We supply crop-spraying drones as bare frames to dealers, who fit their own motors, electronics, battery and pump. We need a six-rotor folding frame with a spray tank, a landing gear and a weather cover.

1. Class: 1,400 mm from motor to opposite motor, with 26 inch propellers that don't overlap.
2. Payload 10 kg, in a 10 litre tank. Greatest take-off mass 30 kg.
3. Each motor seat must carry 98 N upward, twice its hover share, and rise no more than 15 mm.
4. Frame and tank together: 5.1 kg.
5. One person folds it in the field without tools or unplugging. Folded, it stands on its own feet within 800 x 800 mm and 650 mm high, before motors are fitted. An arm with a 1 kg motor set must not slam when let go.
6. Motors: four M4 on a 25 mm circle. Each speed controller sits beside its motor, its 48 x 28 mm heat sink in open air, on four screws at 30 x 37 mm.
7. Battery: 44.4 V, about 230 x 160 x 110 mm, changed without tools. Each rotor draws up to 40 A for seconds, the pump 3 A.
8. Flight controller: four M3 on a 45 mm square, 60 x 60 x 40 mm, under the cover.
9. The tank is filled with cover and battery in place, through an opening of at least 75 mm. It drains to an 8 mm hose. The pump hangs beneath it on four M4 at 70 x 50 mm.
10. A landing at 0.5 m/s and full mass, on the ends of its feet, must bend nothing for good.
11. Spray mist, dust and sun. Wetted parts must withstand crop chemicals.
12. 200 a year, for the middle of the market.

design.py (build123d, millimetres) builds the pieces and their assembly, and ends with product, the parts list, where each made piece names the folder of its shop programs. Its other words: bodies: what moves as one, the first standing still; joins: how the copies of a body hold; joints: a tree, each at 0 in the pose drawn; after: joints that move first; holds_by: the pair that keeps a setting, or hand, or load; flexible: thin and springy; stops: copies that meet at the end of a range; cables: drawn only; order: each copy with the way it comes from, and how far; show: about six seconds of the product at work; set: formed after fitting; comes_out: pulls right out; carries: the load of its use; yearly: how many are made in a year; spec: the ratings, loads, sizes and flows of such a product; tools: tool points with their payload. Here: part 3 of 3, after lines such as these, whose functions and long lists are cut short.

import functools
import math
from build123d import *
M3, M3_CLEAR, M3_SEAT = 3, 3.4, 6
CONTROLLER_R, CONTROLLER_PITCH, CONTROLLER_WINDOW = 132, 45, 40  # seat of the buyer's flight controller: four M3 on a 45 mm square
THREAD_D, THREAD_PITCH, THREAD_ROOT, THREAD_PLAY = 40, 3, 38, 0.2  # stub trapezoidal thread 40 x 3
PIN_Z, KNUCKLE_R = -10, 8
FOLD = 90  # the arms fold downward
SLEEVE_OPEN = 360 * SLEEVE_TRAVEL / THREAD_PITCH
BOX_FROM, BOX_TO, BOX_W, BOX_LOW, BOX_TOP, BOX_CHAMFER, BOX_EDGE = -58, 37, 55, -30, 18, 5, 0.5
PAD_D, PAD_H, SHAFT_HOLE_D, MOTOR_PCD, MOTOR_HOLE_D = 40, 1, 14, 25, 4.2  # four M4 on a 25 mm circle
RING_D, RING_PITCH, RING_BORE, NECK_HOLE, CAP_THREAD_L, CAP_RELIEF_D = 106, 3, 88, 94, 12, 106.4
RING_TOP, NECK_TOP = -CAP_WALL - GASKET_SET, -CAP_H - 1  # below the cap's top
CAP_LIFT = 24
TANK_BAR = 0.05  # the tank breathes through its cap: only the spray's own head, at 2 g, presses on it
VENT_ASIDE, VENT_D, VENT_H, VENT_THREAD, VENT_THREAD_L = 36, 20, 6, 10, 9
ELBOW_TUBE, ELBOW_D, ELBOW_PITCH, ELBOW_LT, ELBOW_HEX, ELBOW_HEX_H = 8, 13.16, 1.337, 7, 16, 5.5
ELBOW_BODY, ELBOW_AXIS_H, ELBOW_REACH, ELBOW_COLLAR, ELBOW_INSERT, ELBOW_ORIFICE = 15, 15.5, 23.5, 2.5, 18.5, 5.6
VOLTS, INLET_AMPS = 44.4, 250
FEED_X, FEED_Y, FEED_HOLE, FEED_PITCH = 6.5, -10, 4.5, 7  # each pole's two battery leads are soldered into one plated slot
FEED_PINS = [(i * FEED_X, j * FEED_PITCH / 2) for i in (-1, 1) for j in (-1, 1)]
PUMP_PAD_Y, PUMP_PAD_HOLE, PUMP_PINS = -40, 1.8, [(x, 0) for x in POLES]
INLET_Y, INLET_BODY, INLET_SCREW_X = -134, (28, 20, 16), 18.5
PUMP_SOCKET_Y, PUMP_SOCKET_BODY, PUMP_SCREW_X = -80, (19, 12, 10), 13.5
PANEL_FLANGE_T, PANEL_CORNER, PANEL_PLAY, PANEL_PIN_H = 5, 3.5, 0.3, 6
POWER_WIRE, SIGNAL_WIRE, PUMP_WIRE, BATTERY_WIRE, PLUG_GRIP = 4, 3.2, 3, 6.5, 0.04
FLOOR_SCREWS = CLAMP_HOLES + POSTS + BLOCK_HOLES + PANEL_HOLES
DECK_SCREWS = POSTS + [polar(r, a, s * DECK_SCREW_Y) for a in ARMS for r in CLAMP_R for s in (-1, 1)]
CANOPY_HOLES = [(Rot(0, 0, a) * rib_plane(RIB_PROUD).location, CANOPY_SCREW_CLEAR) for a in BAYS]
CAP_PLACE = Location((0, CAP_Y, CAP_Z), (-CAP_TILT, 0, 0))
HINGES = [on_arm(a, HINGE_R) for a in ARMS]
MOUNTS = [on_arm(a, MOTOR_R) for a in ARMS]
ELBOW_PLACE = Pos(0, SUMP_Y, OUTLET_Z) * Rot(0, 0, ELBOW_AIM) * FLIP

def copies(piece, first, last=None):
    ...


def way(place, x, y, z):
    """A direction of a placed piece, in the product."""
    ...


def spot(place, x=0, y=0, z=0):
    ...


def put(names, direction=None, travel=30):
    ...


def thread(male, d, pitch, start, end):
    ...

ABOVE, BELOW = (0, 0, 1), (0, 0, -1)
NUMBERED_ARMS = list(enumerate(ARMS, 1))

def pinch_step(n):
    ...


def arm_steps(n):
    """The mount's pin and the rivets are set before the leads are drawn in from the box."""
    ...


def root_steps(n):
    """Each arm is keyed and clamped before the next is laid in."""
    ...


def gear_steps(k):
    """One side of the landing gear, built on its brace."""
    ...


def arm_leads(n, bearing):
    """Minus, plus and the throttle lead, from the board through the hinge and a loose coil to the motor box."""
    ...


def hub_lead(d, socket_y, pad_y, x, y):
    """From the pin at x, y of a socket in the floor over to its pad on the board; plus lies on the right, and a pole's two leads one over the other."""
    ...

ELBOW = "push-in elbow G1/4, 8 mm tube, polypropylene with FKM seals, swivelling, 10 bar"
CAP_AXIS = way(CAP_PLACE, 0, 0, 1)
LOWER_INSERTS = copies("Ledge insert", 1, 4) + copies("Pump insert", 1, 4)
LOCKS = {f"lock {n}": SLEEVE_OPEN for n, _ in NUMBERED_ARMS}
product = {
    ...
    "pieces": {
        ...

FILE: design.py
        **{name: {"bought": f"{kind}, panel mount with two captive M3 nuts, 60 V {amps} A", "material": "PA6", "finish": "black plastic", "grams": grams,
                  "threads": [thread(False, M3, 0.5, (s * x, 0, 0), (s * x, 0, PANEL_FLANGE_T)) for s in (-1, 1)]} for name, kind, amps, grams, x in (
            ("Battery inlet", "anti-spark battery connector, two contacts a pole", INLET_AMPS, 38, INLET_SCREW_X), ("Pump socket", "XT60 socket", 60, 7, PUMP_SCREW_X),
        )},
        "Power socket": {"bought": "XT60 socket for boards, 60 V 60 A", "material": "PA6", "finish": "yellow plastic", "grams": 3.4},
        "Power plug": {"bought": "XT60 cable plug, 60 V 60 A", "material": "PA6", "finish": "yellow plastic", "grams": 3.3},
        "Controller socket": {"bought": "XT60 cable socket, 60 V 60 A", "material": "PA6", "finish": "black plastic", "grams": 3.4},
        "Signal socket": {"bought": "JST XH header, 2 poles", "material": "PA6", "finish": "white plastic", "grams": 0.3},
        "Signal plug": {"bought": "JST XH cable plug, 2 poles", "material": "PA6", "finish": "white plastic", "grams": 0.2},
        "Throttle plug": {"bought": "JR servo cable connector, shrouded, signal and ground pins", "material": "PA6", "finish": "black plastic", "grams": 0.7},
        "Vent valve": {"bought": "two-way tank breather valve M10x1", "material": "PP", "finish": "white plastic", "grams": 3,
                       "threads": [thread(True, VENT_THREAD, 1, (0, 0, 0), (0, 0, -VENT_THREAD_L))]},
        "Vent nut": {"bought": "nylon panel nut M10x1", "material": "PA6", "finish": "white plastic", "grams": 0.4, "threads": [thread(False, VENT_THREAD, 1, (0, 0, 0), (0, 0, 4))]},
        "Elbow stud": {"bought": ELBOW, "material": "PP", "finish": "black plastic", "grams": 1.8, "threads": [thread(True, ELBOW_D, ELBOW_PITCH, (0, 0, 0), (0, 0, -ELBOW_LT))]},
        "Elbow body": {"bought": ELBOW, "material": "PP", "finish": "black plastic", "grams": 3.6},
        "Elbow collar": {"bought": ELBOW, "material": "PP", "finish": "blue plastic", "grams": 0.3},
    },
    "bodies": {
        "frame": ["Bottom plate-1"],
        **{f"arm {n}": [*[f"{piece}-{n}" for piece in ("Outer hinge", "Hinge washer", "Outer rivet", "Outer tube", "Motor mount", "Mount pin", "Controller socket", "Throttle plug")],
                        *copies("Disc spring", 4 * n - 3, 4 * n), f"Pinch screw-{6 + n}", f"Arm grommet-{6 + n}"] for n, _ in NUMBERED_ARMS},
        **{f"sleeve {n}": [f"Lock sleeve-{n}", f"Sleeve O-ring-{n}"] for n, _ in NUMBERED_ARMS},
        "cap": ["Filler cap-1", "Cap gasket-1", "Vent valve-1", "Vent O-ring-1", "Vent nut-1"],
    },
    "joins": [
        *[[f"{a}-{n}", f"{b}-{n}", how] for n, _ in NUMBERED_ARMS for a, b, how in (
            ("Inner hinge", "Inner tube", "clamp"), ("Outer hinge", "Outer tube", "glue"), ("Motor mount", "Outer tube", "clamp"),
            ("Inner rivet", "Inner tube", "stake"), ("Outer rivet", "Outer tube", "stake"), ("Mount pin", "Motor mount", "press"), ("Arm grommet", "Inner tube", "press"),
            ("Power plug", "Power socket", "press"), ("Signal plug", "Signal socket", "press"),  # plugged by hand, and held by their contacts and latches
        )],
        *[[f"Arm grommet-{6 + n}", f"Motor mount-{n}", "press"] for n, _ in NUMBERED_ARMS],
        ["Splash sheet-1", "Bottom plate-1", "glue"],
        *[[f"{socket}-{n}", "Wiring board-1", "solder"] for n, _ in NUMBERED_ARMS for socket in ("Power socket", "Signal socket")],
        *[[f"Clamp cap-{n}", f"Inner tube-{(n + 1) // 2}", "clamp"] for n in range(1, 13)],
        *[[f"{fitting}-{n}", f"Leg-{n}", "clamp"] for n in range(1, 5) for fitting in ("Leg socket", "Tank bracket", "Brace clamp", "Tee")],
        *[[f"Brace clamp-{n}", f"Brace-{(n + 1) // 2}", "glue"] for n in range(1, 5)],
        *[[tee_copy, "Cross tube-1", "clamp"] for tee_copy in copies("Tee", 5, 6)],
        *[[f"Skid plug-{n}", f"Skid-{(n + 1) // 2}", "press"] for n in range(1, 5)],
        *[[insert, "Tank-1", "press"] for insert in copies("Top insert", 1, 5) + LOWER_INSERTS],  # knurled, and melted in with a hot tip
        ["Neck ring-1", "Tank-1", "weld"], ["Outlet boss-1", "Tank-1", "weld"],
        ["Cap gasket-1", "Filler cap-1", "press"],  # tucked into the relief behind the thread
    ],

    "joints": [
        *[{"name": f"fold {n}", "type": "hinge", "on": "frame", "moves": f"arm {n}", "at": spot(HINGES[n - 1], z=PIN_Z), "axis": way(HINGES[n - 1], 0, 1, 0),
           "range": [0, FOLD], "after": {f"lock {n}": SLEEVE_OPEN}, "holds_by": [f"Lock sleeve-{n}", f"Inner hinge-{n}"]} for n, _ in NUMBERED_ARMS],
        # A sleeve leaves its thread within four turns and is then slid back to its rivet; the cap is lifted off after five
        *[{"name": f"lock {n}", "type": "screw", "on": f"arm {n}", "moves": f"sleeve {n}", "at": spot(HINGES[n - 1]), "axis": way(HINGES[n - 1], 1, 0, 0),
           "pitch": THREAD_PITCH, "range": [0, SLEEVE_OPEN], "comes_out": True} for n, _ in NUMBERED_ARMS],
        {"name": "filler", "type": "screw", "on": "frame", "moves": "cap", "at": spot(CAP_PLACE), "axis": CAP_AXIS, "pitch": RING_PITCH, "range": [0, 360 * CAP_LIFT / RING_PITCH], "comes_out": True},
    ],
    "stops": [
        *[{"joint": f"fold {n}", "at": at, "between": [f"Outer hinge-{n}", f"Inner hinge-{n}"]} for n, _ in NUMBERED_ARMS for at in (0, FOLD)],
        *[{"joint": f"lock {n}", "at": SLEEVE_OPEN, "between": [f"Lock sleeve-{n}", f"Outer rivet-{n}"]} for n, _ in NUMBERED_ARMS],
    ],
    # Main rail: 44.4 V from the buyer's 12-cell battery, 85 A in hover at 30 kg and 240 A for seconds at twice that thrust, by the 250 A inlet and two 8 AWG leads a pole.
    # Each rotor's speed controller (the buyer's) takes up to 40 A by an XT60 and two 12 AWG leads, and its throttle by a two-core lead from the flight controller's header.
    # Controller rail: 44.4 V, 0.5 A, by a 3 A fuse to the XT30 on the board, for the power module of the buyer's flight controller and receiver.
    # Pump rail: 44.4 V, 3 A, by a 7 A fuse and two 16 AWG leads to the socket in the floor, for the buyer's pump.
    # The main rail has a surge diode but no fuse, which would drop the aircraft if it blew. There is no brake, encoder or stop button: the inlet isolates everything.
    # The arm leads are silicone in glass braid, gripped by a grommet at each end. A fold bends them at 15 mm radius and draws 24 of the 40 mm that their coil holds
    "cables": [
        *[hub_lead(BATTERY_WIRE, INLET_Y, FEED_Y, *pin) for pin in FEED_PINS],
        *[hub_lead(PUMP_WIRE, PUMP_SOCKET_Y, PUMP_PAD_Y, *pin) for pin in PUMP_PINS],
        *[lead for n, a in NUMBERED_ARMS for lead in arm_leads(n, a)],
    ],
    "order": [
        {"group": "cap", "steps": [put("Filler cap-1"), put("Vent O-ring-1", CAP_AXIS, 10), put("Vent valve-1", CAP_AXIS, 15), put(["Vent nut-1", "Cap gasket-1"], [-v for v in CAP_AXIS], 25)]},
        {"group": "tank", "steps": [
            put("Tank-1"), put("Neck ring-1", CAP_AXIS, 10), put("Outlet boss-1", BELOW, 10), put(copies("Top insert", 1, 5), ABOVE, 12), put(LOWER_INSERTS, BELOW, 12),
            put(["Elbow stud-1", "Elbow body-1", "Elbow collar-1"], BELOW, 15), put("@cap", CAP_AXIS),
            put(copies("Battery strap", 1, 2), ABOVE), put(copies("Strap screw", 1, 4), ABOVE, 12),
        ]},
        gear_steps(0), gear_steps(1),
        {"group": "board", "steps": [put("Wiring board-1"), put(copies("Power socket", 1, 6) + copies("Signal socket", 1, 6), ABOVE, 10)]},
        {"group": "floor", "steps": [
            put("Bottom plate-1"), put("Splash sheet-1", BELOW, 10),
            put(copies("Clamp seat", 1, 12) + copies("Rim post", 1, 12) + copies("Canopy block", 1, 6) + copies("Standoff", 1, 6) + ["Battery inlet-1", "Pump socket-1"], ABOVE),
            put(copies("Floor screw", 1, len(FLOOR_SCREWS)) + copies("Board screw", 1, 12)[::2], BELOW, 12), put("@board", ABOVE), put(copies("Board screw", 1, 12)[1::2], ABOVE, 12),
        ]},
        *[step for n, _ in NUMBERED_ARMS for step in arm_steps(n)],
        put("@gear 1"), put("Cross tube-1", (-1, 0, 0)), put("@tank", (-1, 0, 0), 70), put("@gear 2", (-1, 0, 0), 70), pinch_step(25), pinch_step(26),
        put(copies("Tank washer", 1, 4), BELOW, 10), put(copies("Tank screw", 1, 4), BELOW, 16),
        put("@floor", ABOVE), put(copies("Socket screw", 1, 16), ABOVE, 12),
        *[step for n, _ in NUMBERED_ARMS for step in root_steps(n)],
        put(copies("Power plug", 1, 6) + copies("Signal plug", 1, 6), ABOVE, 15),
        put("Top plate-1", ABOVE), put(copies("Deck screw", 1, len(DECK_SCREWS)), ABOVE, 12),
        put("Canopy-1", ABOVE, 70), *[put(f"Canopy screw-{n}", way(place, 0, 0, 1), 10) for n, (place, _) in enumerate(CANOPY_HOLES, 1)],
    ],
    "show": [
        {"move": LOCKS | {"filler": 360 * CAP_LIFT / RING_PITCH}, "seconds": 1.3},
        {"move": {f"fold {n}": FOLD for n, _ in NUMBERED_ARMS}, "seconds": 1.8},
        {"move": {f"fold {n}": 0 for n, _ in NUMBERED_ARMS}, "seconds": 1.8},
        {"move": dict.fromkeys([*LOCKS, "filler"], 0), "seconds": 1.3},
    ],
    "tools": [{"on": "Tank-1", "at": [0, 0, 210], "payload_kg": 10}],
    "carries": [  # together, the greatest take-off mass of 30 kg
        {"on": ["Tank-1"], "newtons": 180},  # 10 litres of spray, battery and pump
        {"on": copies("Motor mount", 1, 6), "newtons": 60},  # motors, speed controllers and propellers
    ],
    "spec": {
        "grams": 5110,
        "volts": VOLTS,
        "mates": [["Motor mount-1", "PCD 25"], ["Top plate-1", f"holes {CONTROLLER_PITCH}"]],
        "loads": [
            {"on": "Motor mount-1", "newtons": 98, "way": ABOVE, "at": spot(MOUNTS[0], z=BOX_TOP + PAD_H)},  # twice the hover thrust at 30 kg
            *[{"in": copy, "bar": TANK_BAR} for copy in ("Tank-1", "Filler cap-1")],
        ],
        "flows": [{"of": "water", "bar": TANK_BAR, "in": spot(CAP_PLACE, z=NECK_TOP), "out": spot(ELBOW_PLACE, ELBOW_REACH - 3, 0, ELBOW_AXIS_H), "bore": 5}],
    },
}
